A maker of science kits wants a wooden toy crane, worked by water-filled syringes, for children of eight and over. It should show how a push at one place becomes a larger or longer movement at another. The child builds it at a kitchen table, then turns, lifts and grips with three separate hand controls. It will be taken apart and built again, so nothing may need workshop tools or time to set. It is used indoors; spilt water is wiped off at once. This is a cheap product, sold by post.

The maker has a small sheet-cutting and packing shop. Outside firms mould, turn, print, stamp and rout for it, and merchants supply timber, sheet plastics, hardware, elastic and medical disposables.

| Need | Target or limit |
|---|---|
| Yearly volume | 10,000 kits |
| Load at any reach, without tipping | 20 g |
| Size of things gripped | up to 30 mm |
| Reach from turning axis, picking off the table | at least 240 mm |
| Height to which it lifts | at least 300 mm |
| Turning range | at least 130° |
| Push on a control | 20 N in use; 30 N does no harm |
| Holds its load, hands off | 10 s |
| Base on the table, without controls or hoses | within 297 x 210 mm |
| Mass, dry and without hoses | at most 400 g |
| Packed contents | within 330 x 250 x 50 mm |
| First build, with an adult near | at most 3 hours |
| Safety | EN 71, age 8 and over |

The designer's answer:

**What a thumb can do through water**

The thumb is the only power source, so I start there. I take a stock 5 ml syringe for all six cylinders: 13 mm bore, 53 mm stroke. Its piston has 133 mm², so 20 N makes 1.5 bar and 30 N makes 2.3 bar. A 10 mm bore would turn the same 20 N into 2.5 bar, and I want the push-on tubes to stay on. With equal syringes each ram follows its control one for one, which a child can see. The boom then makes the movement longer: 53 mm of push lifts the pads by some 380 mm.

I allow 3 N of friction for each piston. A 20 N push then leaves 14 N at the ram. Pulling is much worse: suction can't exceed 1 bar x 133 mm² = 13 N, before friction. So lifting and gripping must both be pushing strokes.

**Turning, lifting and gripping**

For the turn, a ram on a simple crank is the obvious layout. To sweep 130° with 53 mm of stroke the crank must be 29 mm long, and at the ends its lever falls to 29 x cos 65° = 12 mm. That leaves 0.17 N m, too close to what a dry wooden turntable may need. A rack and pinion keeps its lever. With a pitch radius of 20 mm it gives 53/20 rad = 152°, and 14 N x 20 mm = 0.28 N m all along the push. I expect the turn to take 8 to 11 N at the ram on dry board and about 3 N once the rubbing faces are waxed; both are still to be tested. The way back is a pull, which leaves at most 13 - 3 = 10 N at the ram, so the wax is needed: a stub of candle comes in the kit, and the child rubs it on the teeth, guide and turntable.

The teeth are module 2.5 with a 25° pressure angle, cut short so that they stay stout in board. Rack and pinion are each two 3 mm layers. The pinion turns on fixed discs in its own plane, and two flat keys carry the torque up to the column. Tooth forces therefore don't tilt the column. The boom's overturning moment goes into two discs, one above the deck and one below, 63 and 62 mm across over a 56.8 mm hole. The lower disc slides onto hooks on the column's sides, and the keys lock it there. No band carries that moment.

For the lift, the boom pivots 184 mm above the table, and the ram pushes it 50 mm ahead of the pivot. I estimate boom and claw at 85 g, centred 210 mm out: 0.175 N m. A 20 g load 352 mm out adds 0.07 N m. The ram's shortest lever, at the top of the lift, is 37 mm, so 14 N gives 0.52 N m against about 0.24 N m. A 35 mm arm would lift further, but holding a level boom would take 0.24/0.035 = 7 N, more than the 6 N of friction in the two pistons. With 50 mm it takes 5 N. The boom swings from 23° below level to 43° above.

The lift syringe stands on a rocking cradle between the column's sides. Its barrel rests on a separate seat, and the tube's end under that seat stops the barrel from being pulled out on the down stroke.

I could keep the claw's ram in the column and run a cord to the jaws. A cord only pulls, so it needs a return spring, and lifting the boom would tighten or slacken it unless it ran exactly through the pivot. I put the syringe on the forearm instead. It pushes a slider with two links, one to each jaw. The jaws open 60° each, using 34 mm of the stroke. Just before they shut, the lever for both together is 15 mm, so 14 N gives 14 x 15/2/71.5 = 1.5 N at each pad. Holding 20 g between two wooden pads at a friction of 0.4 needs 0.25 N. The bands round the pads also put rubber against the work.

**Ninety plates and no screws**

Apart from the stub of candle, everything that isn't a syringe, tube or band is flat: 90 plates in 50 shapes. At 10,000 kits, moulding would mean paying for dozens of tools in a cheap product. A router leaves round corners in 3.15 mm slots, and a steel-rule die would crush the narrow band notches. A laser cuts both cleanly and needs no tooling, so I design for it: flat profiles, open slots, no machined depths.

The board is 3 mm MDF, with 2 mm for the pads. Low-cost plywood varies too much in thickness for slots with 0.15 mm of play. Going to 4 mm board would add about a third to some 250 g of wood. With some 20 g more on boom and claw, the 5 N hold would also become nearly 6 N, all that the pistons' friction gives. Each batch must be gauged and the slots set to it. Turning joints get about 0.5 mm of play, and the column 0.8 mm in the deck, which leaves room for some swelling.

Screws need a driver, and glue needs time and can't be undone. I use tabs that pass through slots and take a wound rubber band in notches 0.8 mm deep. The tabs carry most of the loads and the bands keep the tabs in; in a few places, as under the claw's bed, the bands carry load too. There are 48 bands. A flat tab can't turn smoothly in a hole, so the main hinges get 18 mm discs keyed on the tabs.

**Water lines and building order**

Three soft PVC tubes, 3 mm inside and 5 outside, push onto the nozzles. At 2.3 bar the pressure pushes a tube off with 0.23 x 16.6 mm² = 3.8 N. I expect a stretched tube to grip with about 25 N, to be tested. All three run in loose loops beside the base, and those of the lift and claw tubes are the slack for turning and lifting. The claw tube climbs the column behind the lift ram and follows the boom, so turning and lifting bend it without pulling.

The three controls sit side by side in a loose rack, the claw's between those for slew and lift. The rack can be moved to suit the child, but it does nothing to hold the crane down.

The order of building follows the water. Each ram gets its tube, is filled and bled over a sink, and the tube is folded shut. The lift ram goes into its cradle and seat first, because a tube on its nozzle couldn't pass the seat. The feet go into the floor, then the slew drive is laid on it in the open, with a timing hole in the pinion marking the rack's first tooth. The column is built round the lift ram and hooked to the deck. The deck goes down, the keys drop into the pinions, and the walls close the box. Boom, claw and controls follow; the tubes go onto their controls last. To replace a syringe, the child takes off bands and reverses those steps.

**Where it stands against the brief**

- Load of 20 g: met by calculation; jerks are to be tested. The worst case is a level boom straight ahead. I put the filled crane at about 260 g without its controls. With the front feet set no further out than the rear ones, its centre would be 32 mm inside the front toes and the load 252 mm beyond them, so it would tip at 260 x 32/252 = 33 g. With 20 g on, the centre would be only about 12 mm inside, and a jerk on the lift control could rock it. So the front feet stand 15 mm further out, both ahead and to the sides, on tapered arms of the floor. Straight ahead the crane tips at 260 x 47/237 = 52 g, and with 20 g on, its centre is about 27 mm inside. Before any kit goes out, the feet must have stood up to such jerks with 20 g at full reach.
- Things up to 30 mm: met. Wide open, the pads' inner ends are about 98 mm apart. Closed on 30 mm, each pad slants about 12°, which pushes the thing forward, but tan 12° = 0.21 is well under a friction of 0.4.
- Reach off the table: met, 271 mm to the pad centres.
- Height: met, 405 mm to the pad centres.
- Turn: 152° by the stroke, which meets the target on the push. The way back, by suction, is to be tested with waxed faces.
- Push: 20 N suffices by calculation; 30 N is to be tested, mainly on the tubes and the barrel seat.
- Holding for 10 s: to be tested. It rests on 6 N of friction against 5 N, so a loaded boom may creep. There is no brake. If the load sinks within the 10 s, the lift control must get a catch, which isn't in the model yet.
- Base: met, 247 x 200 mm, counting the slew nozzle and the rack at full stroke.
- Mass: met. Some 250 g of wood, 31 g of syringes and the bands come to about 290 g; I allow 340 g, for heavier board.
- Packing: met on paper. The plates nest on four boards of 300 x 225 mm and a strip for the pads, about 30 mm high with the syringes laid on top. If the floor, 172 mm across its front arms, needs a fifth board, that adds 3 mm.
- Building time and EN 71: to be tested. Cost: not costed. Volume: not shown; the laser time for 10,000 kits a year must be worked out, and the kit costed with it, before release.

Two weak spots come with the cheap joints. The flat pins leave play, so the jaws will droop. With the claw shut and the lift fully down, the pads clear the table by less than 2 mm, so droop will bring them onto it before the stroke ends. The droop has still to be worked out from the pins' play, and the feet made taller to match. Bare MDF also swells if water is left on it, and the instructions must say so.

design.py (build123d, millimetres) builds the pieces and their assembly, and ends with product, the parts list, where each made piece names the folder of its shop programs. Its other words: bodies: what moves as one, the first standing still; joins: how the copies of a body hold; joints: a tree, each at 0 in the pose drawn; stops: copies that meet at the end of a range; loops: pins that close a linkage; couples: gears, screws, belts and cables; cables: drawn only; order: each copy with the way it comes from, and how far; show: about six seconds of the product at work; yearly: how many are made in a year; spec: the ratings, loads, sizes and flows of such a product; drives: what moves each axis; tools: tool points with their payload. Part 1 of 2:

FILE: design.py
"""Kit: laser-cut MDF plates, six syringes, three tubes, rubber bands and a stub of candle."""

import math

from build123d import *

# Board, fits and banded tabs
SHEET, PAD_SHEET = 3, 2  # each batch of board is gauged, and these are set to it; within a batch it keeps to 0.1
FIT = 0.15  # play of a tab in its slot; a stack of boards gets it once for each
RUN = 0.3  # play of what slides along or slips through
BEARING_PLAY, HUB_PLAY = 0.5, 0.8  # in all, of what runs in a hole or slot, with room for the board to swell
SLOT = SHEET + FIT
LEAD_IN = 0.5
CORNER_R, EDGE_R, TIP_R = 3, 2, 1.5
NOTCH_W, NOTCH_DEEP, TAB_HEAD = 2.2, 0.8, 2.3  # a band's seat, and the board beyond it
STUB = NOTCH_W + TAB_HEAD
BAND_THICK, BAND_BITE = 1.4, 0.1  # the turns of a wound band as one loop, and how far it presses into its seat
STRAND_W, STRAND_THICK = 1.6, 1.2  # a band that goes round once
TAB_W = 12
SIDES = (1, -1)  # left, right

# Syringe: a stock three-part 5 ml syringe to ISO 7886-1, whose scale takes 38 of its stroke; the nozzle is a 6% luer slip cone to ISO 80369-7
BORE, BARREL_D, BARREL_L, BARREL_END = 13, 14.5, 62, 1
BEAD_D, BEAD_L = 12.2, 1  # keeps the piston in
NOZZLE_D, NOZZLE_L, NOZZLE_BORE, LUER_TAPER = 4, 10, 2, 0.06
NOZZLE_ROOT_D = NOZZLE_D + LUER_TAPER * NOZZLE_L
FLANGE_L, FLANGE_W, FLANGE_T = 26, 16, 2
PLUNGER_L, PISTON_L, LIP_L, LIP_RAMP, LIP_H = 72, 7, 1.5, 1, 0.7
THUMB_D, THUMB_T = 16, 1.5
THUMB_GROOVES, THUMB_PITCH, THUMB_GROOVE = 5, 2.5, (1, 0.3)
RIB_W, RIB_T, NECK_W, NECK_L, TAPER_L = 11.5, 1.2, 8, 8, 14
STROKE = BARREL_L - BARREL_END - BEAD_L - PISTON_L
SHUT = PLUNGER_L - BARREL_L + BARREL_END  # from the flange to the thumb face, pushed home
TUBE_D, TUBE_END_D = 5, 6  # as sold, and stretched over a nozzle
HAND_N, HARD_PUSH_N = 20, 30  # on a control plunger

# Base
DECK_L, DECK_W, DECK_NOSE_R = 180, 70, 1
FOOT_H, BOX_H = 18, 21
FLOOR_Z, FLOOR_TOP = FOOT_H + SHEET / 2, FOOT_H + SHEET
BOX_Z = FOOT_H + SHEET + BOX_H / 2
DECK_TOP = FOOT_H + 2 * SHEET + BOX_H
DECK_Z = DECK_TOP - SHEET / 2
SIDE_TAB_X, SIDE_TAB_W = 52, 14
END_TAB_Y, END_TAB_W = 9, 8
FOOT_X, FOOT_Y, OUTRIGGER_W, OUTRIGGER_PAD_D = 86, 62, 12, 18
FRONT_X, FRONT_Y = FOOT_X + 15, FOOT_Y + 15  # further out than the rear feet, so that a jerk with 20 g at full reach doesn't rock the crane over them
FRONT_ROOT = (68, 19)  # where a front arm leaves the floor's side, and its end, clear of the walls
FOOT_PLACES = [(x, s * y) for x, y in ((-FOOT_X, FOOT_Y), (FRONT_X, FRONT_Y)) for s in (-1, 1)]
FOOT_SPAN, FOOT_SOLE, FOOT_TOE_R, FOOT_TOP, FOOT_TAB_W = 48, 9, 1, 17, 10
FOOT_ARCH_W, FOOT_ARCH_H, FOOT_ARCH_R = 12, 8, 5
WALL_L, WALL_H, WALL_WAIST_L, WALL_WAIST_H, WALL_RAMP = 126, 33, 44, 17, 10
WALL_BAY = [(0, 10), (5, 7), (10, 3)]  # in from the wall's end, and up from its middle
CHEVRON_X, CHEVRON_W, CHEVRON_H, CHEVRON_SWEEP = 24.5, 10.5, 16, 9.5
END_WALL_W, END_WALL_BAY_D, END_WINDOW = 32, 21, (9, 14)

# Slew
SLEW_X = 53
SLEW_RAM_Y, SLEW_FLANGE_X = 20, -51
HOLDER_W, HOLDER_TAB_Y, HOLDER_TAB_W = 28, 7, 10
# Stub teeth. The rack always drives, so the pinion's are shifted inward: they work past the pitch point, where friction takes least
MODULE, TEETH, PRESSURE_ANGLE, SHIFT, BACKLASH = 2.5, 16, 25, -0.5, 0.6
ADDENDUM, DEDENDUM, ROOT_R = 0.8 * MODULE, MODULE, 0.5
PITCH_R, PITCH = MODULE * TEETH / 2, MODULE * math.pi
TOOTH_LINE = PITCH_R + SHIFT * MODULE  # from the slew axis to where the teeth's heights are counted from
TIMING_X, TIMING_D = 11, 3
RACK_TEETH, RACK_BACK, RACK_TAIL_L, RACK_TAIL_W = 11, 31.5, 7.5, 23
GUIDE_Y, GUIDE_W, GUIDE_LIP = 25, 3.5, (2.5, 4)  # its leg in the rack's slot, and the reach and height of its lip
GUIDE_END = DECK_W / 2 - FIT  # its back, at the side wall
YOKE_W, YOKE_TOP, FOOT_LEDGE = 19, 10, 2
TURNTABLE_D = 63
HUB_D, RETAINING_D, PIVOT_D, PIVOT_HEAD_W = 56, 62, 11, 9
KEY_Y, KEY_W, KEY_TOP, LOCK_BAR_W = 10, 17, 9, 10

# Column: forward from the slew axis, and up from the deck
COLUMN_W = 48
COLUMN_Y = (COLUMN_W - SHEET) / 2
COLUMN_GAP = COLUMN_W - 2 * SHEET
PIVOT, BRACE, CRADLE = (-44, 139), (-28, 102), (-5, 47)
HEAD_R, BRACE_BOSS_R, CRADLE_BOSS_R = 17.5, 10.5, 17.5
COLUMN_HEEL, COLUMN_TOE = (-23.5, SHEET), (23, SHEET)
COLUMN_BACK = [(-20, 42), (-22, 54), (-27, 77), (-35, 98), (-49, 125)]
COLUMN_FRONT = [(-28, 131), (-20.5, 107), (-12, 86), (0.5, 63), (11.5, 44)]
ARROW_AT, ARROW = (-4, 14), [(0, 5.5), (3, 1), (1.5, 1), (1.5, -5.5)]  # cut through the left side, which it tells from the right
COLUMN_STEP_W, COLUMN_NECK_W, COLUMN_HOOK = 18, 6, (3.5, 4)  # the hook's reach and depth
BRACE_W, BRACE_TILT = 17, 67
AXLE_W, AXLE_TILT = 22, 55
DISC_D, DISC_TAB_W, WASHER_TAB_W = 18, 12, 9
WASHER_AF = 21
CRADLE_W = 27
SEAT_W, SEAT_TAB_W = 20, 8
CROSSBAR_W, CROSSBAR_BAND_Y, RETAINER_L = 22, 16, 42

# Boom: along it from its pivot
BOOM_GAP = COLUMN_W + 2 * RUN
BOOM_Y = (BOOM_GAP + SHEET) / 2
LIFT_LEVER, LEVER_BOSS_R = 50, 13.5
ELBOW_X, ELBOW_BOSS_R = 142, 11.5
BOOM_EDGE = [(3, 17.2), (62, 9.5), (135, 7)]
FOREARM_DIP = 5

# Forearm: from the claw syringe's holder, along that syringe's axis
RAIL_L, RAIL_TOP, RAIL_BOTTOM, RAIL_STEP_X = 71, 9.5, -7.5, 36
RAIL_SLOT_AT, RAIL_SLOT = (39, 2.5), (50, 4.5)
RAIL_TAB_X, RAIL_RELIEF_D = (44, 62), 4
CLAW_HOLDER_H, CLAW_FLANGE_X, SPARE_FLANGE_X, FLANGE_SLOT_L = 22, 40, 48, 16
BED_TOP, BED_BLEND_R = -10, 8
BED_X0, BED_W, BED_SHOULDER_X, BED_NECK_X, BED_NECK_W, BED_NOSE_X = 34, 66, 74, 86, 44, 127
JAW_PIVOT_X, JAW_PIVOT_Y = 139, 8
PIN_W, PIN_HEAD = 5, (11, 4)
PIN_HOLE = round(math.hypot(PIN_W, SHEET) + BEARING_PLAY, 1)
LINK_L, LINK_W = 50.5, 11
SLIDER_W, SLIDER_BACK, SLIDER_FRONT = 47, 8, 25.5  # from the thumb face
PEG_X = 20.5  # from the thumb face
SPACER_FRONT = 14
KEEL_BACK, KEEL_FRONT, KEEL_TENON_X, KEEL_TENON_W = 15, 5, -11.5, 4  # from the peg
OVERTRAVEL = 3  # of the slider past shut: the pins take up 1 of it, and the pads are the stop
KEEPER = (22, 28)
CLAMP_W, CLAMP_TOP = 36, 9.5

# Jaw: from its pivot, with the claw shut
JAW_CRANK = (20.5, 30)
JAW_ROOT_R, JAW_SEAT_X = 5.5, (57, 87)
JAW_SEAT_Y = 2 * PAD_SHEET + STRAND_THICK - BAND_BITE - JAW_PIVOT_Y  # the bands of the two pads meet
JAW_OUTER = [(-5.2, 1.8), (3, 23), (35, 42.5), (70, 23), (82, 14), (86, 8)]
JAW_INNER = [(56.5, 3), (59.5, 10), (32, 23), (11, 10), (4.6, -3)]
JAW_ARCS = [([(4.4, 10), (7.8, 18), (12.6, 24)], 3), ([(30, 32.5), (47, 30), (67, 13.5)], 3.5)]
JAW_SWING = 60
PAD_X, PAD_L, PAD_H, PAD_R, PAD_BAND_Z = 71.5, 40, 38, 4, 13
HOOKS = [(-10.3, 5.5), (0, 9), (10.3, 5.5)]  # place and length of each head
HOOK_REACH = 2

# Control rack: from the flange of its middle syringe
CONTROL_X, CONTROL_Y, CONTROL_PITCH, CONTROL_H = -27, 130, 26, 21
CONTROL_Z = STUB + SHEET + CONTROL_H / 2
LID_W, LID_L, LID_WAIST_W, LID_WAIST_L, LID_TIP = 76, 57, 52, 8, 3
LID_BROW = (48, 1.5)
LID_EAR, LID_EAR_TAB_W = (12, 8.5), 6
LID_SLOTS, LID_SLOT_L, LID_SLOT_Y = [(4.5, 3.6), (21, 3)], 31, -27
DIVIDER_TAB_Y, DIVIDER_TAB_W = (-38, -18), 14
FRONT_PLATE_Y, BACK_PLATE_W, BACK_LOBE_D = -53, 78, 24

HEADING, SLOPE, JAW_OPEN = -79.5, -12.4, 21
SLEW_FILL = STROKE - 1
CONTROL_FILL = {"slew": STROKE - SLEW_FILL, "claw": 26}


def turned(point, degrees):
    c, s = math.cos(math.radians(degrees)), math.sin(math.radians(degrees))
    return point[0] * c - point[1] * s, point[0] * s + point[1] * c


def ram_line(slope):
    """From the cradle to the crossbar, with the boom at that slope."""
    x, z = turned((LIFT_LEVER, 0), slope)
    return PIVOT[0] + x - CRADLE[0], PIVOT[1] + z - CRADLE[1]


def slope_at(length):
    """The boom's slope with the lift ram that long between its pivots."""
    x, z = CRADLE[0] - PIVOT[0], CRADLE[1] - PIVOT[1]
    inner = math.acos((LIFT_LEVER**2 + x * x + z * z - length**2) / (2 * LIFT_LEVER * math.hypot(x, z)))
    return math.degrees(math.atan2(z, x) + inner)


def link_line(opening):
    """The place of the slider's peg and the slant of its link, with the jaws that far open."""
    x, y = turned(JAW_CRANK, opening)
    return JAW_PIVOT_X + x - math.sqrt(LINK_L**2 - y * y), math.degrees(math.asin(y / LINK_L))


RAM_L = math.hypot(*ram_line(SLOPE))
RAM_LEAN = math.degrees(math.atan2(*ram_line(SLOPE)))
RAM_SHUT = PLUNGER_L + BARREL_END  # from the cradle's underside to the crossbar's
LIFT_FILL = RAM_L - RAM_SHUT
PEG_AT, LINK_SLANT = link_line(JAW_OPEN)
PEG_SHUT, PEG_OPEN = link_line(0)[0], link_line(JAW_SWING)[0]
CLAW_FILL = PEG_AT - PEG_X - CLAW_FLANGE_X - SHUT
SLEW_THUMB_X = SLEW_FLANGE_X + SHUT + SLEW_FILL
CRANK_L, CRANK_ANGLE = math.hypot(*JAW_CRANK), math.degrees(math.atan2(JAW_CRANK[1], JAW_CRANK[0]))
NECK_GAP = round((NECK_W + RIB_T) / math.sqrt(2) + FIT, 1)  # keys a plunger's neck, with its ribs on the diagonals
CLAMP_BAND_Z = NECK_W / 2 + RUN + NOTCH_W / 2
HOLDER_PACK, CLAMP_PACK = 2 * SHEET + FLANGE_T, 2 * SHEET + THUMB_T
HOLDER_WINDOW, CLAMP_WINDOW = (2 * SLOT + disc + FIT for disc in (FLANGE_T, THUMB_T))
RETAINER_TOP = SHEET - 2 * SLOT - RUN  # under the deck's top: turntable and deck keep 0.3 of end play in the thickest board
COLUMN_NECK_X = COLUMN_HOOK[0] - COLUMN_STEP_W / 2  # its back edge
KEY_SHOULDER = FLOOR_TOP + 2 * SLOT + BEARING_PLAY - DECK_TOP  # over the pinions, under the deck's top
GEAR_Z = [FLOOR_TOP + (k + 0.5) * SHEET for k in range(2)]  # middles of the two layers of rack, pinion and pivot
LAYER = [BED_TOP + RUN + (k + 0.5) * SHEET for k in range(3)]  # middles of the slider's three layers
SHORT_GRIP, LONG_GRIP = 2 * SLOT + FIT, 3 * SLOT + FIT
FLANGE_GAP = FLANGE_T + RUN  # takes a barrel's flange


# Features that the sketches share


def outline(*points):
    """A polygon through the points, in either order."""
    area = sum(a[0] * b[1] - a[1] * b[0] for a, b in zip(points, points[1:] + points[:1]))
    return points if area > 0 else points[::-1]


def mirrored(*half):
    """A polygon's corners, from those on the right of its middle line."""
    return outline(*half, *[(-x, y) for x, y in reversed(half) if x])


def span(x0, x1, y0, y1, mode=Mode.ADD):
    with Locations(((x0 + x1) / 2, (y0 + y1) / 2)):
        Rectangle(abs(x1 - x0), abs(y1 - y0), mode=mode)


def slot(length, angle=0):
    """The opening for a tab of that width."""
    Rectangle(length + FIT, SLOT, rotation=angle, mode=Mode.SUBTRACT)


def tenon(width, length, angle=0, lead=LEAD_IN):
    """A plain tab with lead-ins, pointing up unless turned."""
    h = width / 2
    Polygon(*mirrored((h, 0), (h, length - lead), (h - lead, length)), rotation=angle, align=None)


def tab(width, grip, angle=0):
    """A tab that passes through grip of board and takes a band in its notches, pointing up unless turned."""
    h, neck, tip = width / 2, width / 2 - NOTCH_DEEP, grip + STUB
    side = (h, 0), (h, grip), (neck, grip), (neck, grip + NOTCH_W), (h, grip + NOTCH_W), (h, tip - LEAD_IN), (h - LEAD_IN, tip)
    Polygon(*mirrored(*side), rotation=angle, align=None)


def band_notches(places, across=False):
    """Seats for a band, centred on the plate's edge."""
    with Locations(*places):
        Rectangle(NOTCH_W, 2 * NOTCH_DEEP, rotation=0 if across else 90, mode=Mode.SUBTRACT)


def corners(sketch, *points):
    """The sketch's corners at those points."""
    return [sketch.vertices().sort_by_distance((*p, 0))[0] for p in points]


def four(x, y):
    return [(i * x, j * y) for i in (-1, 1) for j in (-1, 1)]


def board(thickness=SHEET):
    """Gives the sketch the board's thickness, half to each side."""
    extrude(amount=thickness / 2, both=True)


# Base


def box_plate():
    """What floor and deck share: the walls' tabs, and the slots of the slew syringe's holders."""
    for side, angle in ((1, 0), (-1, 180)):
        with Locations(*[(x, side * DECK_W / 2) for x in (-SIDE_TAB_X, SIDE_TAB_X)]):
            tab(SIDE_TAB_W, SHEET, angle)
        with Locations(*[(side * DECK_L / 2, y) for y in (-END_TAB_Y, END_TAB_Y)]):
            tab(END_TAB_W, SHEET, angle - 90)
    with Locations(*[(SLEW_FLANGE_X - FLANGE_T / 2, SLEW_RAM_Y + y) for y in (-HOLDER_TAB_Y, HOLDER_TAB_Y)]):
        Rectangle(HOLDER_WINDOW, HOLDER_TAB_W + FIT, mode=Mode.SUBTRACT)


def make_floor():
    tip = OUTRIGGER_W / 2
    arm = [(DECK_L / 2, FRONT_ROOT[1]), (FRONT_X + tip, FRONT_Y), (FRONT_X - tip, FRONT_Y), (FRONT_ROOT[0], DECK_W / 2)]
    with BuildPart() as floor:
        with BuildSketch() as plan:
            Rectangle(DECK_L, DECK_W)
            span(-DECK_L / 2, OUTRIGGER_W - DECK_L / 2, -FOOT_Y, FOOT_Y)
            Polygon(*outline(*arm, *[(x, -y) for x, y in reversed(arm)]), align=None)
            fillet(corners(plan, *[(x, s * DECK_W / 2) for x in (OUTRIGGER_W - DECK_L / 2, FRONT_ROOT[0]) for s in SIDES]), CORNER_R)
            with Locations(*FOOT_PLACES):
                Circle(OUTRIGGER_PAD_D / 2)
                slot(FOOT_TAB_W)
                slot(FOOT_TAB_W, 90)
            box_plate()
            with Locations((SLEW_X, 0)):
                slot(PIN_W)
            with Locations((SLEW_X, GUIDE_Y + GUIDE_W / 2)):
                slot(GUIDE_W, 90)
        board()
    return floor.part


def make_deck():
    with BuildPart() as deck:
        with BuildSketch() as plan:
            Rectangle(DECK_L, DECK_W)
            fillet(plan.vertices().group_by(Axis.X)[0], CORNER_R)
            fillet(plan.vertices().group_by(Axis.X)[-1], DECK_NOSE_R)
            box_plate()
            with Locations((SLEW_X, 0)):
                Circle((HUB_D + HUB_PLAY) / 2, mode=Mode.SUBTRACT)
        board()
    return deck.part


def make_side_wall():
    end, top, waist = WALL_L / 2, WALL_H / 2, WALL_WAIST_L / 2
    quarter = [(waist, WALL_WAIST_H / 2), (waist + WALL_RAMP, top), (end, top), *[(end - x, z) for x, z in WALL_BAY]]
    arm = [(CHEVRON_X + CHEVRON_SWEEP, CHEVRON_H / 2), (CHEVRON_X + CHEVRON_SWEEP + CHEVRON_W, CHEVRON_H / 2)]
    chevron = outline((CHEVRON_X, 0), *arm, (CHEVRON_X + CHEVRON_W, 0), *[(x, -y) for x, y in reversed(arm)])
    with BuildPart() as wall:
        with BuildSketch() as face:
            Polygon(*mirrored(*quarter, *[(x, -y) for x, y in reversed(quarter)]), align=None)
            fillet(corners(face, *four(end, top), *four(waist + WALL_RAMP, top)), EDGE_R)
            with PolarLocations(0, 2):
                Polygon(*chevron, align=None, mode=Mode.SUBTRACT)
            with Locations(*four(SIDE_TAB_X, DECK_Z - BOX_Z)):
                slot(SIDE_TAB_W)
        board()
    return wall.part


def make_end_wall():
    with BuildPart() as wall:
        with BuildSketch():
            RectangleRounded(END_WALL_W, WALL_H, EDGE_R)
            with Locations((-SLEW_RAM_Y, 0), (SLEW_RAM_Y, 0)):
                Circle(END_WALL_BAY_D / 2, mode=Mode.SUBTRACT)
            RectangleRounded(*END_WINDOW, TIP_R, mode=Mode.SUBTRACT)
            with Locations(*four(END_TAB_Y, DECK_Z - BOX_Z)):
                slot(END_TAB_W)
        board()
    return wall.part


def foot(slot_end):
    """One of a foot's two crossed plates; its halving slot runs to the height slot_end."""
    with BuildPart() as plate:
        with BuildSketch() as face:
            Polygon(*mirrored((FOOT_ARCH_W / 2, FOOT_ARCH_H), (FOOT_SPAN / 2 - FOOT_SOLE, 0), (FOOT_SPAN / 2, 0), (FOOT_TOP / 2, FOOT_H)), align=None)
            fillet(corners(face, (-FOOT_ARCH_W / 2, FOOT_ARCH_H), (FOOT_ARCH_W / 2, FOOT_ARCH_H)), FOOT_ARCH_R)
            fillet(corners(face, (-FOOT_SPAN / 2, 0), (FOOT_SPAN / 2, 0)), FOOT_TOE_R)
            with Locations((0, FOOT_H)):
                tab(FOOT_TAB_W, SHEET)
            span(-SLOT / 2, SLOT / 2, (FOOT_ARCH_H + FOOT_H) / 2, slot_end, Mode.SUBTRACT)
        board()
    return plate.part


def make_lower_foot():
    return foot(FOOT_H + SHEET + STUB)


def make_upper_foot():
    return foot(0)


# Slew drive


def holder_blank():
    Rectangle(HOLDER_W, BOX_H)
    with Locations((-HOLDER_TAB_Y, BOX_H / 2), (HOLDER_TAB_Y, BOX_H / 2)):
        tab(HOLDER_TAB_W, SHEET)
    with Locations((-HOLDER_TAB_Y, -BOX_H / 2), (HOLDER_TAB_Y, -BOX_H / 2)):
        tenon(HOLDER_TAB_W, SHEET, 180)


def make_barrel_holder():
    with BuildPart() as holder:
        with BuildSketch():
            holder_blank()
            Circle((BARREL_D + RUN) / 2, mode=Mode.SUBTRACT)
        board()
    return holder.part


def make_flange_holder():
    with BuildPart() as holder:
        with BuildSketch():
            holder_blank()
            Circle((THUMB_D + RUN) / 2, mode=Mode.SUBTRACT)  # passes the thumb disc
        board()
    return holder.part


def upright(width, foot_width, bottom, ledge, top, fork=0):
    """One of two plates that clamp a thumb disc, about the syringe's axis. fork: 1 or -1, the way that its slot for the plunger opens."""
    with BuildPart() as plate:
        with BuildSketch() as face:
            span(-width / 2, width / 2, ledge, top)
            fillet(corners(face, (-width / 2, top), (width / 2, top)), TIP_R)
            with Locations((0, ledge)):
                tenon(foot_width, ledge - bottom, 180)
            band_notches([(-width / 2, CLAMP_BAND_Z), (width / 2, CLAMP_BAND_Z)])
            if fork:
                span(-NECK_GAP / 2, NECK_GAP / 2, -fork * NECK_GAP / 2, fork * THUMB_D, Mode.SUBTRACT)
        board()
    return plate.part


def yoke_upright(fork):
    """It stands in the rack's window, and its shoulders keep the rack's tail down: the deck is just above its top."""
    return upright(YOKE_W, YOKE_W - 2 * FOOT_LEDGE, FLOOR_TOP + RUN - BOX_Z, FLOOR_TOP + 2 * SHEET - BOX_Z, YOKE_TOP, fork)


def make_yoke_fork():
    return yoke_upright(1)


def make_yoke_plate():
    return yoke_upright(0)


def make_toothed_rack():  # from the thumb face, on the syringe's axis; two layers slide on the floor
    back, line = RACK_BACK - SLEW_RAM_Y, TOOTH_LINE - SLEW_RAM_Y
    slant, half = math.tan(math.radians(PRESSURE_ANGLE)), PITCH / 4 + BACKLASH / 2
    nose = SLEW_X - SLEW_THUMB_X + PITCH_R * math.radians(90 - HEADING) + PITCH / 2  # its first tooth works in the pinion's marked gap
    gap = mirrored((half + ADDENDUM * slant, -ADDENDUM), (half - DEDENDUM * slant, DEDENDUM))
    with BuildPart() as rack:
        with BuildSketch() as plan:
            span(0, nose, line - ADDENDUM, back)
            span(-RACK_TAIL_L, RACK_TAIL_L, back - RACK_TAIL_W, back)
            tail = [(x, back - RACK_TAIL_W) for x in (-RACK_TAIL_L, RACK_TAIL_L)]
            fillet(corners(plan, *tail, (-RACK_TAIL_L, back), (nose, back), (RACK_TAIL_L, line - ADDENDUM)), EDGE_R)
            with Locations((SLEW_X - SLEW_FLANGE_X - SHUT - STROKE / 2, GUIDE_Y + GUIDE_W / 2 - SLEW_RAM_Y)):
                SlotCenterToCenter(STROKE + 2 * SHEET, GUIDE_W + BEARING_PLAY, mode=Mode.SUBTRACT)
            with Locations(*[(nose - k * PITCH, line) for k in range(RACK_TEETH)]):
                Polygon(*gap, align=None, mode=Mode.SUBTRACT)
            with Locations((-THUMB_T / 2, 0)):
                Rectangle(CLAMP_WINDOW, YOKE_W - 2 * FOOT_LEDGE + FIT, mode=Mode.SUBTRACT)
        board()
    return rack.part


def make_rack_guide():  # stands across, opposite the mesh, and the deck keeps it in the floor
    """Its leg in the rack's slot keeps the teeth from parting and from being drawn tight; its lip keeps the rack down."""
    lip, tip = 2 * SLOT + RUN, GUIDE_Y - GUIDE_LIP[0]
    with BuildPart() as guide:
        with BuildSketch() as face:
            span(tip, GUIDE_END, lip, lip + GUIDE_LIP[1])
            span(GUIDE_END - SHEET, GUIDE_END, 0, BOX_H - FIT)
            chamfer(corners(face, (tip, lip), (GUIDE_END - SHEET, 0), (GUIDE_END - SHEET, BOX_H - FIT)), LEAD_IN)
            with Locations((GUIDE_Y + GUIDE_W / 2, lip)):
                tenon(GUIDE_W, lip + SHEET, 180)
        board()
    return guide.part


def key_slots(width):
    with Locations((0, -KEY_Y), (0, KEY_Y)):
        slot(width)


def make_pinion():  # involute flanks; it turns on the pivot discs in its own plane, so the teeth's push doesn't tilt the column
    angle, step = math.radians(PRESSURE_ANGLE), 360 / TEETH
    root_r, base_r, tip_r = TOOTH_LINE - DEDENDUM, PITCH_R * math.cos(angle), TOOTH_LINE + ADDENDUM

    def flank(r, side):
        roll = math.acos(base_r / max(r, base_r))
        half = (PITCH / 4 + SHIFT * MODULE * math.tan(angle)) / PITCH_R + math.tan(angle) - angle - math.tan(roll) + roll
        return turned((r, 0), step / 2 + side * math.degrees(half))

    with BuildPart() as pinion:
        with BuildSketch() as plan:
            with BuildLine():
                for k in range(TEETH):
                    left, right = ([turned(flank(r, side), k * step) for r in (root_r, base_r, (base_r + tip_r) / 2, tip_r)] for side in (1, -1))
                    for points in (right, left):
                        Line(*points[:2])
                        ThreePointArc(*points[1:])
                    Line(right[-1], left[-1])
                    Line(left[0], turned(right[0], step))
            make_face()
            fillet(plan.vertices().sort_by_distance((0, 0, 0))[:2 * TEETH], ROOT_R)
            key_slots(TAB_W)
            Circle((PIVOT_D + BEARING_PLAY) / 2, mode=Mode.SUBTRACT)
            with Locations((TIMING_X, 0)):
                Circle(TIMING_D / 2, mode=Mode.SUBTRACT)  # points the way of the boom, and marks the gap for the rack's first tooth
        board()
    return pinion.part


def make_pivot_disc():
    return pin_disc(PIVOT_D)


def make_pivot_pin():  # hangs by its head through the pivot discs and the floor
    return pin(LONG_GRIP, PIVOT_HEAD_W)


def keyed_disc(diameter, tab_w, tab_x=0):
    """A disc on the hub keys, with slots of that length, and that far forward, for the column's tabs."""
    with BuildPart() as disc:
        with BuildSketch():
            Circle(diameter / 2)
            key_slots(KEY_W)
            with Locations((tab_x, -COLUMN_Y), (tab_x, COLUMN_Y)):
                slot(tab_w)
        board()
    return disc.part


def make_retaining_disc():  # passes over the column's hooks and slides forward onto them; the hub keys then lock it there
    length = COLUMN_NECK_W + COLUMN_HOOK[0]
    return keyed_disc(RETAINING_D, length, COLUMN_NECK_X + length / 2)


def make_hub_disc():
    return keyed_disc(HUB_D, COLUMN_STEP_W)


def make_turntable():
    return keyed_disc(TURNTABLE_D, COLUMN_STEP_W)


def make_hub_key():  # hangs on the lock bar; heights from the deck's top
    with BuildPart() as key:
        with BuildSketch() as face:
            span(-KEY_W / 2, KEY_W / 2, KEY_SHOULDER, KEY_TOP)
            fillet(face.vertices().group_by(Axis.Y)[-1], CORNER_R)
            chamfer(face.vertices().group_by(Axis.Y)[0], LEAD_IN)
            with Locations((0, KEY_SHOULDER)):
                tenon(TAB_W, DECK_TOP + KEY_SHOULDER - FLOOR_TOP - BEARING_PLAY, 180, 2 * LEAD_IN)
            band_notches([(x, RETAINER_TOP - SLOT - NOTCH_W / 2) for x in (-KEY_W / 2, KEY_W / 2)])
            with Locations((0, 2 * SHEET - SLOT / 2)):
                slot(LOCK_BAR_W)
        board()
    return key.part


def make_lock_bar():  # lies on the turntable, shut in by the column's sides
    with BuildPart() as bar:
        with BuildSketch() as plan:
            Rectangle(LOCK_BAR_W, COLUMN_GAP - RUN)
            chamfer(plan.vertices(), LEAD_IN)
        board()
    return bar.part


# Column and lift


def column_side(arrow):
    under = RETAINER_TOP - SLOT
    with BuildPart() as side:
        with BuildSketch() as face:
            with BuildLine():
                Polyline(*COLUMN_FRONT[3:], COLUMN_TOE, COLUMN_HEEL, *COLUMN_BACK[:2])
                ThreePointArc(*COLUMN_BACK[1:4])
                Polyline(*COLUMN_BACK[3:], *COLUMN_FRONT[:2])
                ThreePointArc(*COLUMN_FRONT[1:4])
            make_face()
            fillet(corners(face, COLUMN_HEEL, COLUMN_TOE), CORNER_R)
            for at, radius in ((PIVOT, HEAD_R), (BRACE, BRACE_BOSS_R), (CRADLE, CRADLE_BOSS_R)):
                with Locations(at):
                    Circle(radius)
            span(-COLUMN_STEP_W / 2, COLUMN_STEP_W / 2, RETAINER_TOP, SHEET)
            # The boom's moment pulls on a hook under the retaining disc, and the step ahead of it keeps that disc level
            span(COLUMN_NECK_X, COLUMN_NECK_X + COLUMN_NECK_W, under, RETAINER_TOP)
            with Locations((COLUMN_NECK_X + (COLUMN_NECK_W - COLUMN_HOOK[0]) / 2, under)):
                tenon(COLUMN_NECK_W + COLUMN_HOOK[0], COLUMN_HOOK[1], 180)
            chamfer(corners(face, (-COLUMN_STEP_W / 2, under), (-COLUMN_STEP_W / 2, RETAINER_TOP), (COLUMN_STEP_W / 2, RETAINER_TOP)), LEAD_IN)
            with Locations(PIVOT, CRADLE):
                Circle((DISC_D + BEARING_PLAY) / 2, mode=Mode.SUBTRACT)
            with Locations(BRACE):
                slot(WASHER_TAB_W, -BRACE_TILT)
            if arrow:
                with Locations(ARROW_AT):
                    Polygon(*mirrored(*ARROW), rotation=-90, align=None, mode=Mode.SUBTRACT)
        board()
    return side.part


def make_left_column_side():
    return column_side(True)


def make_right_column_side():
    return column_side(False)


def cross_blank(width, length, grip, discs=False):
    """A plate that lies along y between two sides, with a banded tab at each end; discs: a step for a bearing disc comes first."""
    Rectangle(width, length)
    step = SHEET + RUN + FIT if discs else 0
    for side, angle in ((1, 0), (-1, 180)):
        if discs:
            span(-DISC_TAB_W / 2, DISC_TAB_W / 2, side * length / 2, side * (length / 2 + step))
        with Locations((0, side * (length / 2 + step))):
            tab(WASHER_TAB_W, grip, angle)


def make_brace():
    with BuildPart() as brace:
        with BuildSketch():
            cross_blank(BRACE_W, COLUMN_GAP, 2 * SHEET)
        board()
    return brace.part


def make_axle():
    with BuildPart() as axle:
        with BuildSketch():
            cross_blank(AXLE_W, COLUMN_GAP - RUN, 2 * SHEET, discs=True)
        board()
    return axle.part


def make_cradle():
    with BuildPart() as cradle:
        with BuildSketch():
            cross_blank(CRADLE_W, COLUMN_GAP - RUN, SHEET, discs=True)
            Circle((BARREL_D + RUN) / 2, mode=Mode.SUBTRACT)
        board()
    return cradle.part


def make_barrel_seat():  # keyed into the cradle discs under the cradle: the barrel stands on it, and the tube's end below it holds a pull
    length = COLUMN_GAP - RUN
    with BuildPart() as seat:
        with BuildSketch():
            Rectangle(SEAT_W, length)
            for side, angle in ((1, 0), (-1, 180)):
                with Locations((0, side * length / 2)):
                    tenon(SEAT_TAB_W, SHEET + FIT, angle)
            Circle((NOZZLE_ROOT_D + FIT) / 2, mode=Mode.SUBTRACT)
        board()
    return seat.part


def make_cradle_disc():
    with BuildPart() as disc:
        with BuildSketch():
            Circle(DISC_D / 2)
            slot(DISC_TAB_W)
            span(-(SEAT_TAB_W + FIT) / 2, (SEAT_TAB_W + FIT) / 2, 0, -1.5 * SLOT, Mode.SUBTRACT)
        board()
    return disc.part


def make_crossbar():
    with BuildPart() as bar:
        with BuildSketch():
            cross_blank(CROSSBAR_W, BOOM_GAP - RUN, SHEET, discs=True)
            band_notches(four(CROSSBAR_W / 2, CROSSBAR_BAND_Y))
        board()
    return bar.part


def make_retainer_half():  # two close round the plunger's neck
    with BuildPart() as half:
        with BuildSketch():
            span(0, CROSSBAR_W / 2, -RETAINER_L / 2, RETAINER_L / 2)
            Rectangle(NECK_GAP, NECK_GAP, mode=Mode.SUBTRACT)
            band_notches([(CROSSBAR_W / 2, -CROSSBAR_BAND_Y), (CROSSBAR_W / 2, CROSSBAR_BAND_Y)])
        board()
    return half.part


def make_bearing_disc():
    with BuildPart() as disc:
        with BuildSketch():
            Circle(DISC_D / 2)
            slot(DISC_TAB_W)
        board()
    return disc.part


def make_washer():
    with BuildPart() as washer:
        with BuildSketch() as face:
            RegularPolygon(WASHER_AF / 2, 8, major_radius=False, rotation=22.5)
            fillet(face.vertices(), CORNER_R)
            slot(WASHER_TAB_W)
        board()
    return washer.part


# Boom


def make_boom_side():
    lower = [(x, -y) for x, y in BOOM_EDGE]
    rail = outline((0, RAIL_BOTTOM), (RAIL_STEP_X, RAIL_BOTTOM), (RAIL_STEP_X, BED_TOP), (RAIL_L, BED_TOP), (RAIL_L, RAIL_TOP), (0, RAIL_TOP))
    tip = turned((RAIL_L, RAIL_TOP), -FOREARM_DIP)
    with BuildPart() as side:
        with BuildSketch() as face:
            with BuildLine():
                ThreePointArc(*BOOM_EDGE)
                ThreePointArc(*lower)
                Line(BOOM_EDGE[0], lower[0])
                Line(BOOM_EDGE[-1], lower[-1])
            make_face()
            for x, radius in ((0, HEAD_R), (LIFT_LEVER, LEVER_BOSS_R), (ELBOW_X, ELBOW_BOSS_R)):
                with Locations((x, 0)):
                    Circle(radius)
            with Locations(Pos(ELBOW_X, 0) * Rot(0, 0, -FOREARM_DIP)):
                Polygon(*rail, align=None)
                with Locations(*[(x, BED_TOP) for x in RAIL_TAB_X]):
                    tab(TAB_W, SHEET, 180)
                with Locations((sum(RAIL_TAB_X) / 2, BED_TOP)):
                    Circle(RAIL_RELIEF_D / 2, mode=Mode.SUBTRACT)
                with Locations(RAIL_SLOT_AT):
                    Rectangle(*RAIL_SLOT, mode=Mode.SUBTRACT)
                slot(WASHER_TAB_W, 90)
            fillet(corners(face, (ELBOW_X + tip[0], tip[1])), CORNER_R)
            slot(WASHER_TAB_W, -AXLE_TILT)
            with Locations((LIFT_LEVER, 0)):
                Circle((DISC_D + BEARING_PLAY) / 2, mode=Mode.SUBTRACT)
        board()
    return side.part


def make_claw_holder():
    with BuildPart() as holder:
        with BuildSketch():
            cross_blank(CLAW_HOLDER_H, BOOM_GAP, 2 * SHEET)
            Circle((BARREL_D + RUN) / 2, mode=Mode.SUBTRACT)
        board()
    return holder.part


def make_bed():
    edge = [(BED_X0, BED_W / 2), (BED_SHOULDER_X, BED_W / 2), (BED_NECK_X, BED_NECK_W / 2), (BED_NOSE_X, BED_NECK_W / 2)]
    both = [*edge, *[(x, -y) for x, y in reversed(edge)]]
    with BuildPart() as bed:
        with BuildSketch() as plan:
            Polygon(*outline(*both), align=None)
            fillet(corners(plan, both[0], both[-1]), CORNER_R)
            fillet(corners(plan, *both[1:3], *both[-3:-1]), BED_BLEND_R)
            with Locations((BED_NOSE_X, 0)):
                Circle(BED_NECK_W / 2)
            with Locations(*[(x, y) for x in RAIL_TAB_X for y in (-BOOM_Y, BOOM_Y)]):
                slot(TAB_W)
            with Locations(*[(x - FLANGE_T / 2, 0) for x in (CLAW_FLANGE_X, SPARE_FLANGE_X)]):
                Rectangle(FLANGE_GAP, FLANGE_SLOT_L, mode=Mode.SUBTRACT)
            for y in (-JAW_PIVOT_Y, JAW_PIVOT_Y):
                span(PEG_OPEN - KEEL_BACK, PEG_SHUT + KEEL_FRONT + OVERTRAVEL, y - (SHEET + BEARING_PLAY) / 2, y + (SHEET + BEARING_PLAY) / 2, Mode.SUBTRACT)
                with Locations((JAW_PIVOT_X, y)):
                    Circle(PIN_HOLE / 2, mode=Mode.SUBTRACT)
        board()
    return bed.part


# Claw. The jaws lie parallel to the bed, without the sag that loose flat pins allow


def make_keel():  # from its peg; heights from the syringe's axis
    top, bottom, seat = BED_TOP - FIT, BED_TOP - SHEET - RUN, LAYER[0] - SHEET / 2
    with BuildPart() as keel:
        with BuildSketch():
            span(-KEEL_BACK, KEEL_FRONT, bottom, top)
            span(-KEEL_BACK, SPACER_FRONT - PEG_X, top, seat)
            with Locations((KEEL_TENON_X, seat)):
                tenon(KEEL_TENON_W, SHEET)
            with Locations((0, top)):
                tab(PIN_W, LAYER[2] + SHEET / 2 - top)
            with Locations(((KEEL_FRONT - KEEL_BACK) / 2, bottom)):
                tab(TAB_W, SHEET, 180)
        board()
    return keel.part


def make_keeper():
    with BuildPart() as keeper:
        with BuildSketch():
            RectangleRounded(*KEEPER, CORNER_R)
            with Locations((0, -JAW_PIVOT_Y), (0, JAW_PIVOT_Y)):
                slot(TAB_W)
        board()
    return keeper.part


def slider_blank(front, window):
    """A layer of the slider, from the thumb face, with the window for the clamp."""
    with Locations(((front - SLIDER_BACK) / 2, 0)):
        RectangleRounded(front + SLIDER_BACK, SLIDER_W, EDGE_R)
    with Locations((-THUMB_T / 2, 0)):
        Rectangle(CLAMP_WINDOW, window + FIT, mode=Mode.SUBTRACT)


def make_slider_spacer():
    with BuildPart() as spacer:
        with BuildSketch():
            slider_blank(SPACER_FRONT, CLAMP_W + 2 * FOOT_LEDGE)
            with Locations(*[(PEG_X + KEEL_TENON_X, y) for y in (-JAW_PIVOT_Y, JAW_PIVOT_Y)]):
                slot(KEEL_TENON_W)
        board()
    return spacer.part


def make_slider_plate():
    with BuildPart() as plate:
        with BuildSketch():
            slider_blank(SLIDER_FRONT, CLAMP_W)
            span(-SLIDER_BACK, 0, -NECK_W / 2, NECK_W / 2, Mode.SUBTRACT)
            with Locations((PEG_X, -JAW_PIVOT_Y), (PEG_X, JAW_PIVOT_Y)):
                slot(PIN_W)
        board()
    return plate.part


def make_clamp_fork():
    return upright(CLAMP_W, CLAMP_W + 2 * FOOT_LEDGE, LAYER[0] - SHEET / 2, LAYER[0] + SHEET / 2, CLAMP_TOP, -1)


def make_clamp_plate():
    return upright(CLAMP_W, CLAMP_W + 2 * FOOT_LEDGE, LAYER[0] - SHEET / 2, LAYER[0] + SHEET / 2, CLAMP_TOP)


def make_link():
    with BuildPart() as link:
        with BuildSketch():
            with Locations((LINK_L / 2, 0)):
                SlotCenterToCenter(LINK_L, LINK_W)
            with Locations((0, 0), (LINK_L, 0)):
                Circle(PIN_HOLE / 2, mode=Mode.SUBTRACT)
        board()
    return link.part


def pin(grip, head=PIN_HEAD[0]):
    """A flat pin, from the face of its head."""
    with BuildPart() as key:
        with BuildSketch() as face:
            span(-head / 2, head / 2, -PIN_HEAD[1], 0)
            fillet(face.vertices().group_by(Axis.Y)[0], CORNER_R)
            tab(PIN_W, grip)
        board()
    return key.part


def make_short_pin():
    return pin(SHORT_GRIP)


def make_long_pin():
    return pin(LONG_GRIP)


def pin_disc(diameter):
    """A disc that is keyed on a flat pin."""
    with BuildPart() as disc:
        with BuildSketch():
            Circle(diameter / 2)
            slot(PIN_W)
        board()
    return disc.part


def make_jaw_washer():
    return pin_disc(2 * JAW_ROOT_R)


def make_jaw():
    heel, toe = [(x, JAW_SEAT_Y) for x in JAW_SEAT_X]
    with BuildPart() as jaw:
        with BuildSketch() as plan:
            with BuildLine():
                Line(*JAW_OUTER[:2])
                ThreePointArc(*JAW_OUTER[1:4])
                Line(*JAW_OUTER[3:5])
                ThreePointArc(*JAW_OUTER[4:], toe)
                Polyline(toe, heel, *JAW_INNER[:2])
                ThreePointArc(*JAW_INNER[1:4])
                Line(*JAW_INNER[3:])
                ThreePointArc(JAW_INNER[-1], turned((-JAW_ROOT_R, 0), CRANK_ANGLE), JAW_OUTER[0])
            make_face()
            fillet(corners(plan, JAW_INNER[1]), EDGE_R)
            for x, length in HOOKS:
                back = PAD_X + HOOK_REACH / 2 + x - length / 2
                span(back, back + length - HOOK_REACH, JAW_SEAT_Y, JAW_SEAT_Y - PAD_SHEET - FIT)
                span(back, back + length, JAW_SEAT_Y - PAD_SHEET - FIT, JAW_SEAT_Y - 2 * PAD_SHEET)
            with Locations((0, 0), JAW_CRANK):
                slot(PIN_W, CRANK_ANGLE)
            for points, width in JAW_ARCS:
                SlotArc(Edge.make_three_point_arc(*points), width, mode=Mode.SUBTRACT)
        board()
    return jaw.part


def make_pad_plate():  # the first slides under the jaw's hooks; the second, turned over, sits on their heads and locks it
    with BuildPart() as plate:
        with BuildSketch():
            RectangleRounded(PAD_L, PAD_H, PAD_R)
            band_notches(four(PAD_L / 2, PAD_BAND_Z))
            for x, length in HOOKS:
                with Locations((x + HOOK_REACH / 2, 0)):
                    slot(length)
        board(PAD_SHEET)
    return plate.part


# Control rack


def make_control_lid():  # also its floor
    back = -FLANGE_GAP
    front, middle = back - LID_L, back - LID_L / 2
    half = (LID_W / 2, front), (LID_W / 2, front + LID_TIP), (LID_WAIST_W / 2, middle - LID_WAIST_L / 2), (LID_WAIST_W / 2, middle + LID_WAIST_L / 2), (LID_W / 2, back - LID_TIP), (LID_W / 2, back)
    with BuildPart() as lid:
        with BuildSketch() as plan:
            Polygon(*mirrored(*half), align=None)
            fillet(plan.vertices(), TIP_R)
            span(-LID_BROW[0] / 2, LID_BROW[0] / 2, front - LID_BROW[1], front)
            for side in (-1, 1):
                x = side * CONTROL_PITCH / 2
                span(x - LID_EAR[0] / 2, x + LID_EAR[0] / 2, back, back + LID_EAR[1])
                with Locations((x, SHEET / 2)):
                    slot(LID_EAR_TAB_W)
                with Locations(*[(x, y) for y in DIVIDER_TAB_Y]):
                    slot(DIVIDER_TAB_W, 90)
                for at, width in LID_SLOTS:
                    with Locations((side * at, LID_SLOT_Y)):
                        SlotOverall(LID_SLOT_L, width, rotation=90, mode=Mode.SUBTRACT)
            fillet(plan.vertices().group_by(Axis.Y)[-1], TIP_R)
        board()
    return lid.part


def make_divider():
    front, back = FRONT_PLATE_Y + SHEET / 2, -FLANGE_GAP - SHEET
    with BuildPart() as divider:
        with BuildSketch():
            span(front, back, -CONTROL_H / 2, CONTROL_H / 2)
            for side, angle in ((1, 0), (-1, 180)):
                with Locations(*[(y, side * CONTROL_H / 2) for y in DIVIDER_TAB_Y]):
                    tab(DIVIDER_TAB_W, SHEET, angle)
            with Locations((front, 0)):
                tab(TAB_W, SHEET, 90)
            with Locations((back, 0)):
                tenon(TAB_W, 2 * SHEET + FLANGE_GAP, -90)
        board()
    return divider.part


def control_holes(diameter):
    with GridLocations(CONTROL_PITCH, 0, 3, 1):
        Circle(diameter / 2, mode=Mode.SUBTRACT)


def make_barrel_plate():
    with BuildPart() as plate:
        with BuildSketch():
            RectangleRounded(LID_W, CONTROL_H, CORNER_R)
            control_holes(BARREL_D + RUN)
            with GridLocations(CONTROL_PITCH, 0, 2, 1):
                slot(TAB_W, 90)
        board()
    return plate.part


def make_back_plate():
    with BuildPart() as plate:
        with BuildSketch():
            RectangleRounded(BACK_PLATE_W, CONTROL_H, CORNER_R)
            with GridLocations(CONTROL_PITCH, 0, 3, 1):
                Circle(BACK_LOBE_D / 2)
            for side, angle, length in ((1, 0, SHEET), (-1, 180, SHEET + STUB)):
                with Locations(*[(x * CONTROL_PITCH / 2, side * CONTROL_H / 2) for x in (-1, 1)]):
                    tenon(LID_EAR_TAB_W, length, angle)
            control_holes(THUMB_D + RUN)
            with GridLocations(CONTROL_PITCH, 0, 2, 1):
                slot(TAB_W, 90)
        board()
    return plate.part


# Bought: syringes and rubber bands


def make_barrel():  # along z, from the flange's back; the flange's ears lie along y
    tip, root = -BARREL_L - NOZZLE_L, NOZZLE_ROOT_D / 2
    inside = [(BEAD_D / 2, 0), (BEAD_D / 2, -BEAD_L), (BORE / 2, -BEAD_L), (BORE / 2, BARREL_END - BARREL_L), (NOZZLE_BORE / 2, BARREL_END - BARREL_L), (NOZZLE_BORE / 2, tip)]
    with BuildPart() as barrel:
        with BuildSketch(Plane.XZ):
            Polygon(*outline(*inside, (NOZZLE_D / 2, tip), (root, -BARREL_L), (BARREL_D / 2, -BARREL_L), (BARREL_D / 2, 0)), align=None)
        revolve(axis=Axis.Z)
        with BuildSketch():
            SlotOverall(FLANGE_L, FLANGE_W, rotation=90)
            Circle(BORE / 2, mode=Mode.SUBTRACT)
        extrude(amount=-FLANGE_T)
    return barrel.part


def make_plunger():  # along z, from the thumb face
    neck, end = -THUMB_T - NECK_L, PISTON_L - PLUNGER_L
    with BuildPart() as plunger:
        with BuildSketch(Plane.XZ, Plane.YZ):
            Polygon(*mirrored((NECK_W / 2, -THUMB_T), (NECK_W / 2, neck), (RIB_W / 2, neck - TAPER_L), (RIB_W / 2, end)), align=None)
        extrude(amount=RIB_T / 2, both=True)
        Cylinder(THUMB_D / 2, THUMB_T, align=(Align.CENTER, Align.CENTER, Align.MAX))
        with GridLocations(THUMB_PITCH, 0, THUMB_GROOVES, 1):
            Box(THUMB_GROOVE[0], THUMB_D, 2 * THUMB_GROOVE[1], mode=Mode.SUBTRACT)
        with Locations((0, 0, end)):
            Cylinder(RIB_W / 2 + FIT, RIB_T, align=(Align.CENTER, Align.CENTER, Align.MIN))
    return plunger.part


def make_piston():  # from the thumb face of its plunger; two lips seal in the bore
    tip, back, lip, waist = -PLUNGER_L, PISTON_L - PLUNGER_L, BORE / 2, BORE / 2 - LIP_H
    with BuildPart() as piston:
        with BuildSketch(Plane.XZ):
            rim = (lip, tip), (lip, tip + LIP_L), (waist, tip + LIP_L + LIP_RAMP), (waist, back - LIP_L - LIP_RAMP), (lip, back - LIP_L), (lip, back)
            Polygon(*outline((0, tip), *rim, (0, back)), align=None)
        revolve(axis=Axis.Z)
    return piston.part


def make_lift_tube_end():  # along z, from the nozzle's tip up to the barrel seat; it grips with about 25 N, and suction pulls with 13 at most
    length = NOZZLE_L - SHEET
    tip, top = NOZZLE_D / 2, (NOZZLE_D + LUER_TAPER * length) / 2
    with BuildPart() as end:
        with BuildSketch(Plane.XZ):
            Polygon(*outline((tip, 0), (TUBE_END_D / 2, 0), (TUBE_END_D / 2, length), (top, length)), align=None)
        revolve(axis=Axis.Z)
    return end.part


def band(over, pack, width=NOTCH_W, thick=BAND_THICK):
    """A band as it lies in the notches of something that wide, round a pack of plates that thick."""
    length = over - 2 * NOTCH_DEEP - 2 * BAND_BITE
    with BuildPart() as loop:
        with BuildSketch():
            RectangleRounded(length + 2 * thick, pack + 2 * thick - 2 * BAND_BITE, thick)
            Rectangle(length, pack - 2 * BAND_BITE, mode=Mode.SUBTRACT)
        extrude(amount=width / 2, both=True)
    return loop.part


def make_foot_band():
    inner = math.hypot(FOOT_TAB_W / 2 - NOTCH_DEEP, SHEET / 2) - 3 * BAND_BITE
    with BuildPart() as ring:
        with BuildSketch():
            Circle(inner + BAND_THICK + 2 * BAND_BITE)
            Circle(inner, mode=Mode.SUBTRACT)
        extrude(amount=NOTCH_W / 2, both=True)
    return ring.part


def make_wall_band():
    return band(SIDE_TAB_W, BOX_H + 2 * SHEET, thick=STRAND_THICK)

def make_end_band():
    return band(2 * END_TAB_Y + END_TAB_W, SHEET)


def make_holder_band():
    return band(2 * HOLDER_TAB_Y + HOLDER_TAB_W, HOLDER_PACK)


def make_yoke_band():
    return band(YOKE_W, CLAMP_PACK)


def make_key_band():
    return band(KEY_W, 2 * KEY_Y + SHEET)


def make_tab_band():
    return band(TAB_W, SHEET)


def make_washer_band():
    return band(WASHER_TAB_W, SHEET)


def make_pivot_band():
    return band(PIN_W, SHEET)


def make_crossbar_band():
    return band(CROSSBAR_W, CLAMP_PACK)


def make_peg_band():
    return band(PIN_W, 2 * JAW_PIVOT_Y + SHEET)


def make_clamp_band():
    return band(CLAMP_W, CLAMP_PACK)


def make_jaw_band():
    return band(CRANK_L + PIN_W, SHEET)


def make_pad_band():
    return band(PAD_L, 2 * PAD_SHEET, STRAND_W, STRAND_THICK)


def make_divider_band():
    return band(DIVIDER_TAB_Y[1] - DIVIDER_TAB_Y[0] + DIVIDER_TAB_W, SHEET)


# Places. Each frame has x forward, y to its left and z up

ALONG = Location(Plane.XZ)  # a plate that stands lengthwise
ACROSS = Location(Plane.YZ)  # a plate that stands crosswise
OVER = Rot(180, 0, 0)

turret = Pos(SLEW_X, 0, DECK_TOP) * Rot(0, 0, HEADING)
boom = turret * Pos(PIVOT[0], 0, PIVOT[1]) * Rot(0, -SLOPE, 0)
forearm = boom * Pos(ELBOW_X, 0, 0) * Rot(0, FOREARM_DIP, 0)
slider = forearm * Pos(PEG_AT - PEG_X, 0, 0)
brace = turret * Pos(BRACE[0], 0, BRACE[1]) * Rot(0, BRACE_TILT, 0)
axle = boom * Rot(0, AXLE_TILT, 0)
cradle = turret * Pos(CRADLE[0], 0, CRADLE[1]) * Rot(0, RAM_LEAN, 0)
crossbar = cradle * Pos(0, 0, RAM_L)
claw_holder = forearm * Rot(0, 90, 0)
yoke = Pos(SLEW_THUMB_X, SLEW_RAM_Y, BOX_Z)
control = Pos(CONTROL_X, CONTROL_Y, CONTROL_Z)
jaws = [forearm * Pos(JAW_PIVOT_X, s * JAW_PIVOT_Y, LAYER[1]) * Rot(0, 0, s * JAW_OPEN) for s in SIDES]
cranks = [jaw * Rot(0, 0, s * CRANK_ANGLE) for jaw, s in zip(jaws, SIDES)]
pads = [jaw * Pos(PAD_X, s * (JAW_SEAT_Y - PAD_SHEET), 0) for jaw, s in zip(jaws, SIDES)]
links = [slider * Pos(PEG_X, s * JAW_PIVOT_Y, LAYER[0] - FIT) * Rot(0, 0, s * LINK_SLANT) for s in SIDES]
feet = [Pos(x, y, 0) for x, y in FOOT_PLACES]

# Each cross piece, with the distance from the middle to the inner faces of its washers
WASHER_SEATS = [(brace, COLUMN_W / 2), (cradle, COLUMN_W / 2 + RUN), (axle, BOOM_GAP / 2 + SHEET), (crossbar, BOOM_GAP / 2 + SHEET + RUN), (claw_holder, BOOM_GAP / 2 + SHEET)]
DISC_SEATS = [(axle, COLUMN_Y), (crossbar, BOOM_Y)]

# Each syringe's flange and the water in it: the slew, lift and claw rams, then their controls
SYRINGES = [
    (Pos(SLEW_FLANGE_X, SLEW_RAM_Y, BOX_Z) * Rot(0, 90, 0), SLEW_FILL),
    (cradle * Pos(0, 0, BARREL_L - SHEET / 2), LIFT_FILL),
    (forearm * Pos(CLAW_FLANGE_X, 0, 0) * ACROSS, CLAW_FILL),
    (control * Pos(-CONTROL_PITCH, 0, 0) * Rot(-90, 0, 0), CONTROL_FILL["slew"]),
    (control * Pos(CONTROL_PITCH, 0, 0) * Rot(-90, 0, 0), STROKE - LIFT_FILL),
    (control * Rot(-90, 0, 0), CONTROL_FILL["claw"]),
]
thumbs = [flange * Pos(0, 0, SHUT + fill) * Rot(0, 0, 45) for flange, fill in SYRINGES]

if __name__ == "__main__":
    SEAT = SHEET + NOTCH_W / 2  # from a tab's shoulder, through one board, to the middle of its band
    barrel, plunger, piston = make_barrel(), make_plunger(), make_piston()
    lower_foot, upper_foot, washer, disc = make_lower_foot(), make_upper_foot(), make_washer(), make_bearing_disc()
    pad_plate, tab_band, washer_band = make_pad_plate(), make_tab_band(), make_washer_band()
    assembly = Compound(children=[
        Pos(0, 0, FLOOR_Z) * make_floor(),  # Floor-1
        Pos(0, 0, DECK_Z) * make_deck(),  # Deck-1
        *[Pos(0, s * (DECK_W + SHEET) / 2, BOX_Z) * ALONG * make_side_wall() for s in SIDES],  # Side wall
        *[Pos(s * (DECK_L + SHEET) / 2, 0, BOX_Z) * ACROSS * make_end_wall() for s in SIDES],  # End wall
        *[at * ALONG * lower_foot for at in feet],  # Lower foot
        *[at * ACROSS * upper_foot for at in feet],  # Upper foot
        *[at * Pos(0, 0, FOOT_H + SEAT) * make_foot_band() for at in feet],  # Foot band
        *[Pos(x, y, BOX_Z) * ALONG * make_wall_band() for x, y in four(SIDE_TAB_X, DECK_W / 2 + SEAT)],  # Wall band
        *[Pos(x, 0, BOX_Z + z) * ACROSS * make_end_band() for x, z in four(DECK_L / 2 + SEAT, DECK_Z - BOX_Z)],  # End band
        Pos(SLEW_FLANGE_X - FLANGE_T - SHEET / 2, SLEW_RAM_Y, BOX_Z) * ACROSS * make_barrel_holder(),  # Barrel holder-1
        Pos(SLEW_FLANGE_X + SHEET / 2, SLEW_RAM_Y, BOX_Z) * ACROSS * make_flange_holder(),  # Flange holder-1
        Pos(SLEW_FLANGE_X - FLANGE_T / 2, SLEW_RAM_Y, DECK_TOP + NOTCH_W / 2) * Rot(0, 0, 90) * make_holder_band(),  # Holder band-1
        *[Pos(SLEW_THUMB_X, SLEW_RAM_Y, z) * make_toothed_rack() for z in GEAR_Z],  # Toothed rack
        Pos(SLEW_X, 0, FLOOR_TOP) * ACROSS * make_rack_guide(),  # Rack guide-1
        yoke * Pos(-THUMB_T - SHEET / 2, 0, 0) * ACROSS * make_yoke_fork(),  # Yoke fork-1
        yoke * Pos(SHEET / 2, 0, 0) * ACROSS * make_yoke_plate(),  # Yoke plate-1
        yoke * Pos(-THUMB_T / 2, 0, CLAMP_BAND_Z) * Rot(0, 0, 90) * make_yoke_band(),  # Yoke band-1
        *[turret * Pos(0, s * KEY_Y, 0) * ALONG * make_hub_key() for s in SIDES],  # Hub key
        *[turret * Pos(0, 0, z - DECK_TOP) * make_pinion() for z in GEAR_Z],  # Pinion
        *[Pos(SLEW_X, 0, z) * make_pivot_disc() for z in GEAR_Z],  # Pivot disc
        Pos(SLEW_X, 0, FOOT_H + LONG_GRIP) * OVER * ALONG * make_pivot_pin(),  # Pivot pin-1
        Pos(SLEW_X, 0, FOOT_H - NOTCH_W / 2) * make_pivot_band(),  # Pivot band-1
        turret * Pos(0, 0, RETAINER_TOP - SEAT - FIT) * make_key_band(),  # Key band-1
        turret * Pos(0, 0, RETAINER_TOP - SHEET / 2) * make_retaining_disc(),  # Retaining disc-1
        turret * Pos(0, 0, RETAINER_TOP + SHEET / 2) * make_hub_disc(),  # Hub disc-1
        turret * Pos(0, 0, SHEET / 2) * make_turntable(),  # Turntable-1
        turret * Pos(0, 0, 1.5 * SHEET) * make_lock_bar(),  # Lock bar-1
        turret * Pos(0, COLUMN_Y, 0) * ALONG * make_left_column_side(),  # Left column side-1
        turret * Pos(0, -COLUMN_Y, 0) * ALONG * make_right_column_side(),  # Right column side-1
        brace * make_brace(),  # Brace-1
        axle * make_axle(),  # Axle-1
        cradle * make_cradle(),  # Cradle-1
        cradle * Pos(0, 0, -SHEET) * make_barrel_seat(),  # Barrel seat-1
        *[cradle * Pos(0, s * COLUMN_Y, 0) * ALONG * make_cradle_disc() for s in SIDES],  # Cradle disc
        cradle * Pos(0, 0, -SHEET / 2 - NOZZLE_L) * make_lift_tube_end(),  # Lift tube end-1
        crossbar * make_crossbar(),  # Crossbar-1
        *[crossbar * Pos(0, 0, -SHEET - THUMB_T) * Rot(0, 0, a) * make_retainer_half() for a in (0, 180)],  # Retainer half
        *[crossbar * Pos(0, s * CROSSBAR_BAND_Y, -(SHEET + THUMB_T) / 2) * ALONG * make_crossbar_band() for s in SIDES],  # Crossbar band
        *[at * Pos(0, s * y, 0) * ALONG * disc for at, y in DISC_SEATS for s in SIDES],  # Bearing disc
        *[at * Pos(0, s * (y + SHEET / 2), 0) * ALONG * washer for at, y in WASHER_SEATS for s in SIDES],  # Washer
        *[at * Pos(0, s * (y + SEAT), 0) * ALONG * washer_band for at, y in WASHER_SEATS for s in SIDES],  # Washer band
        *[boom * Pos(0, s * BOOM_Y, 0) * ALONG * make_boom_side() for s in SIDES],  # Boom side
        claw_holder * make_claw_holder(),  # Claw holder-1
        forearm * Pos(0, 0, BED_TOP - SHEET / 2) * make_bed(),  # Bed-1
        *[forearm * Pos(x, s * BOOM_Y, BED_TOP - SEAT) * tab_band for s in SIDES for x in RAIL_TAB_X],  # Tab band
        *[slider * Pos(PEG_X, s * JAW_PIVOT_Y, 0) * ALONG * make_keel() for s in SIDES],  # Keel
        slider * Pos(PEG_X + (KEEL_FRONT - KEEL_BACK) / 2, 0, BED_TOP - RUN - 1.5 * SHEET) * make_keeper(),  # Keeper-1
        *[slider * Pos(PEG_X + (KEEL_FRONT - KEEL_BACK) / 2, s * JAW_PIVOT_Y, BED_TOP - RUN - SHEET - SEAT) * tab_band for s in SIDES],  # Yellow tab band
        slider * Pos(0, 0, LAYER[0]) * make_slider_spacer(),  # Slider spacer-1
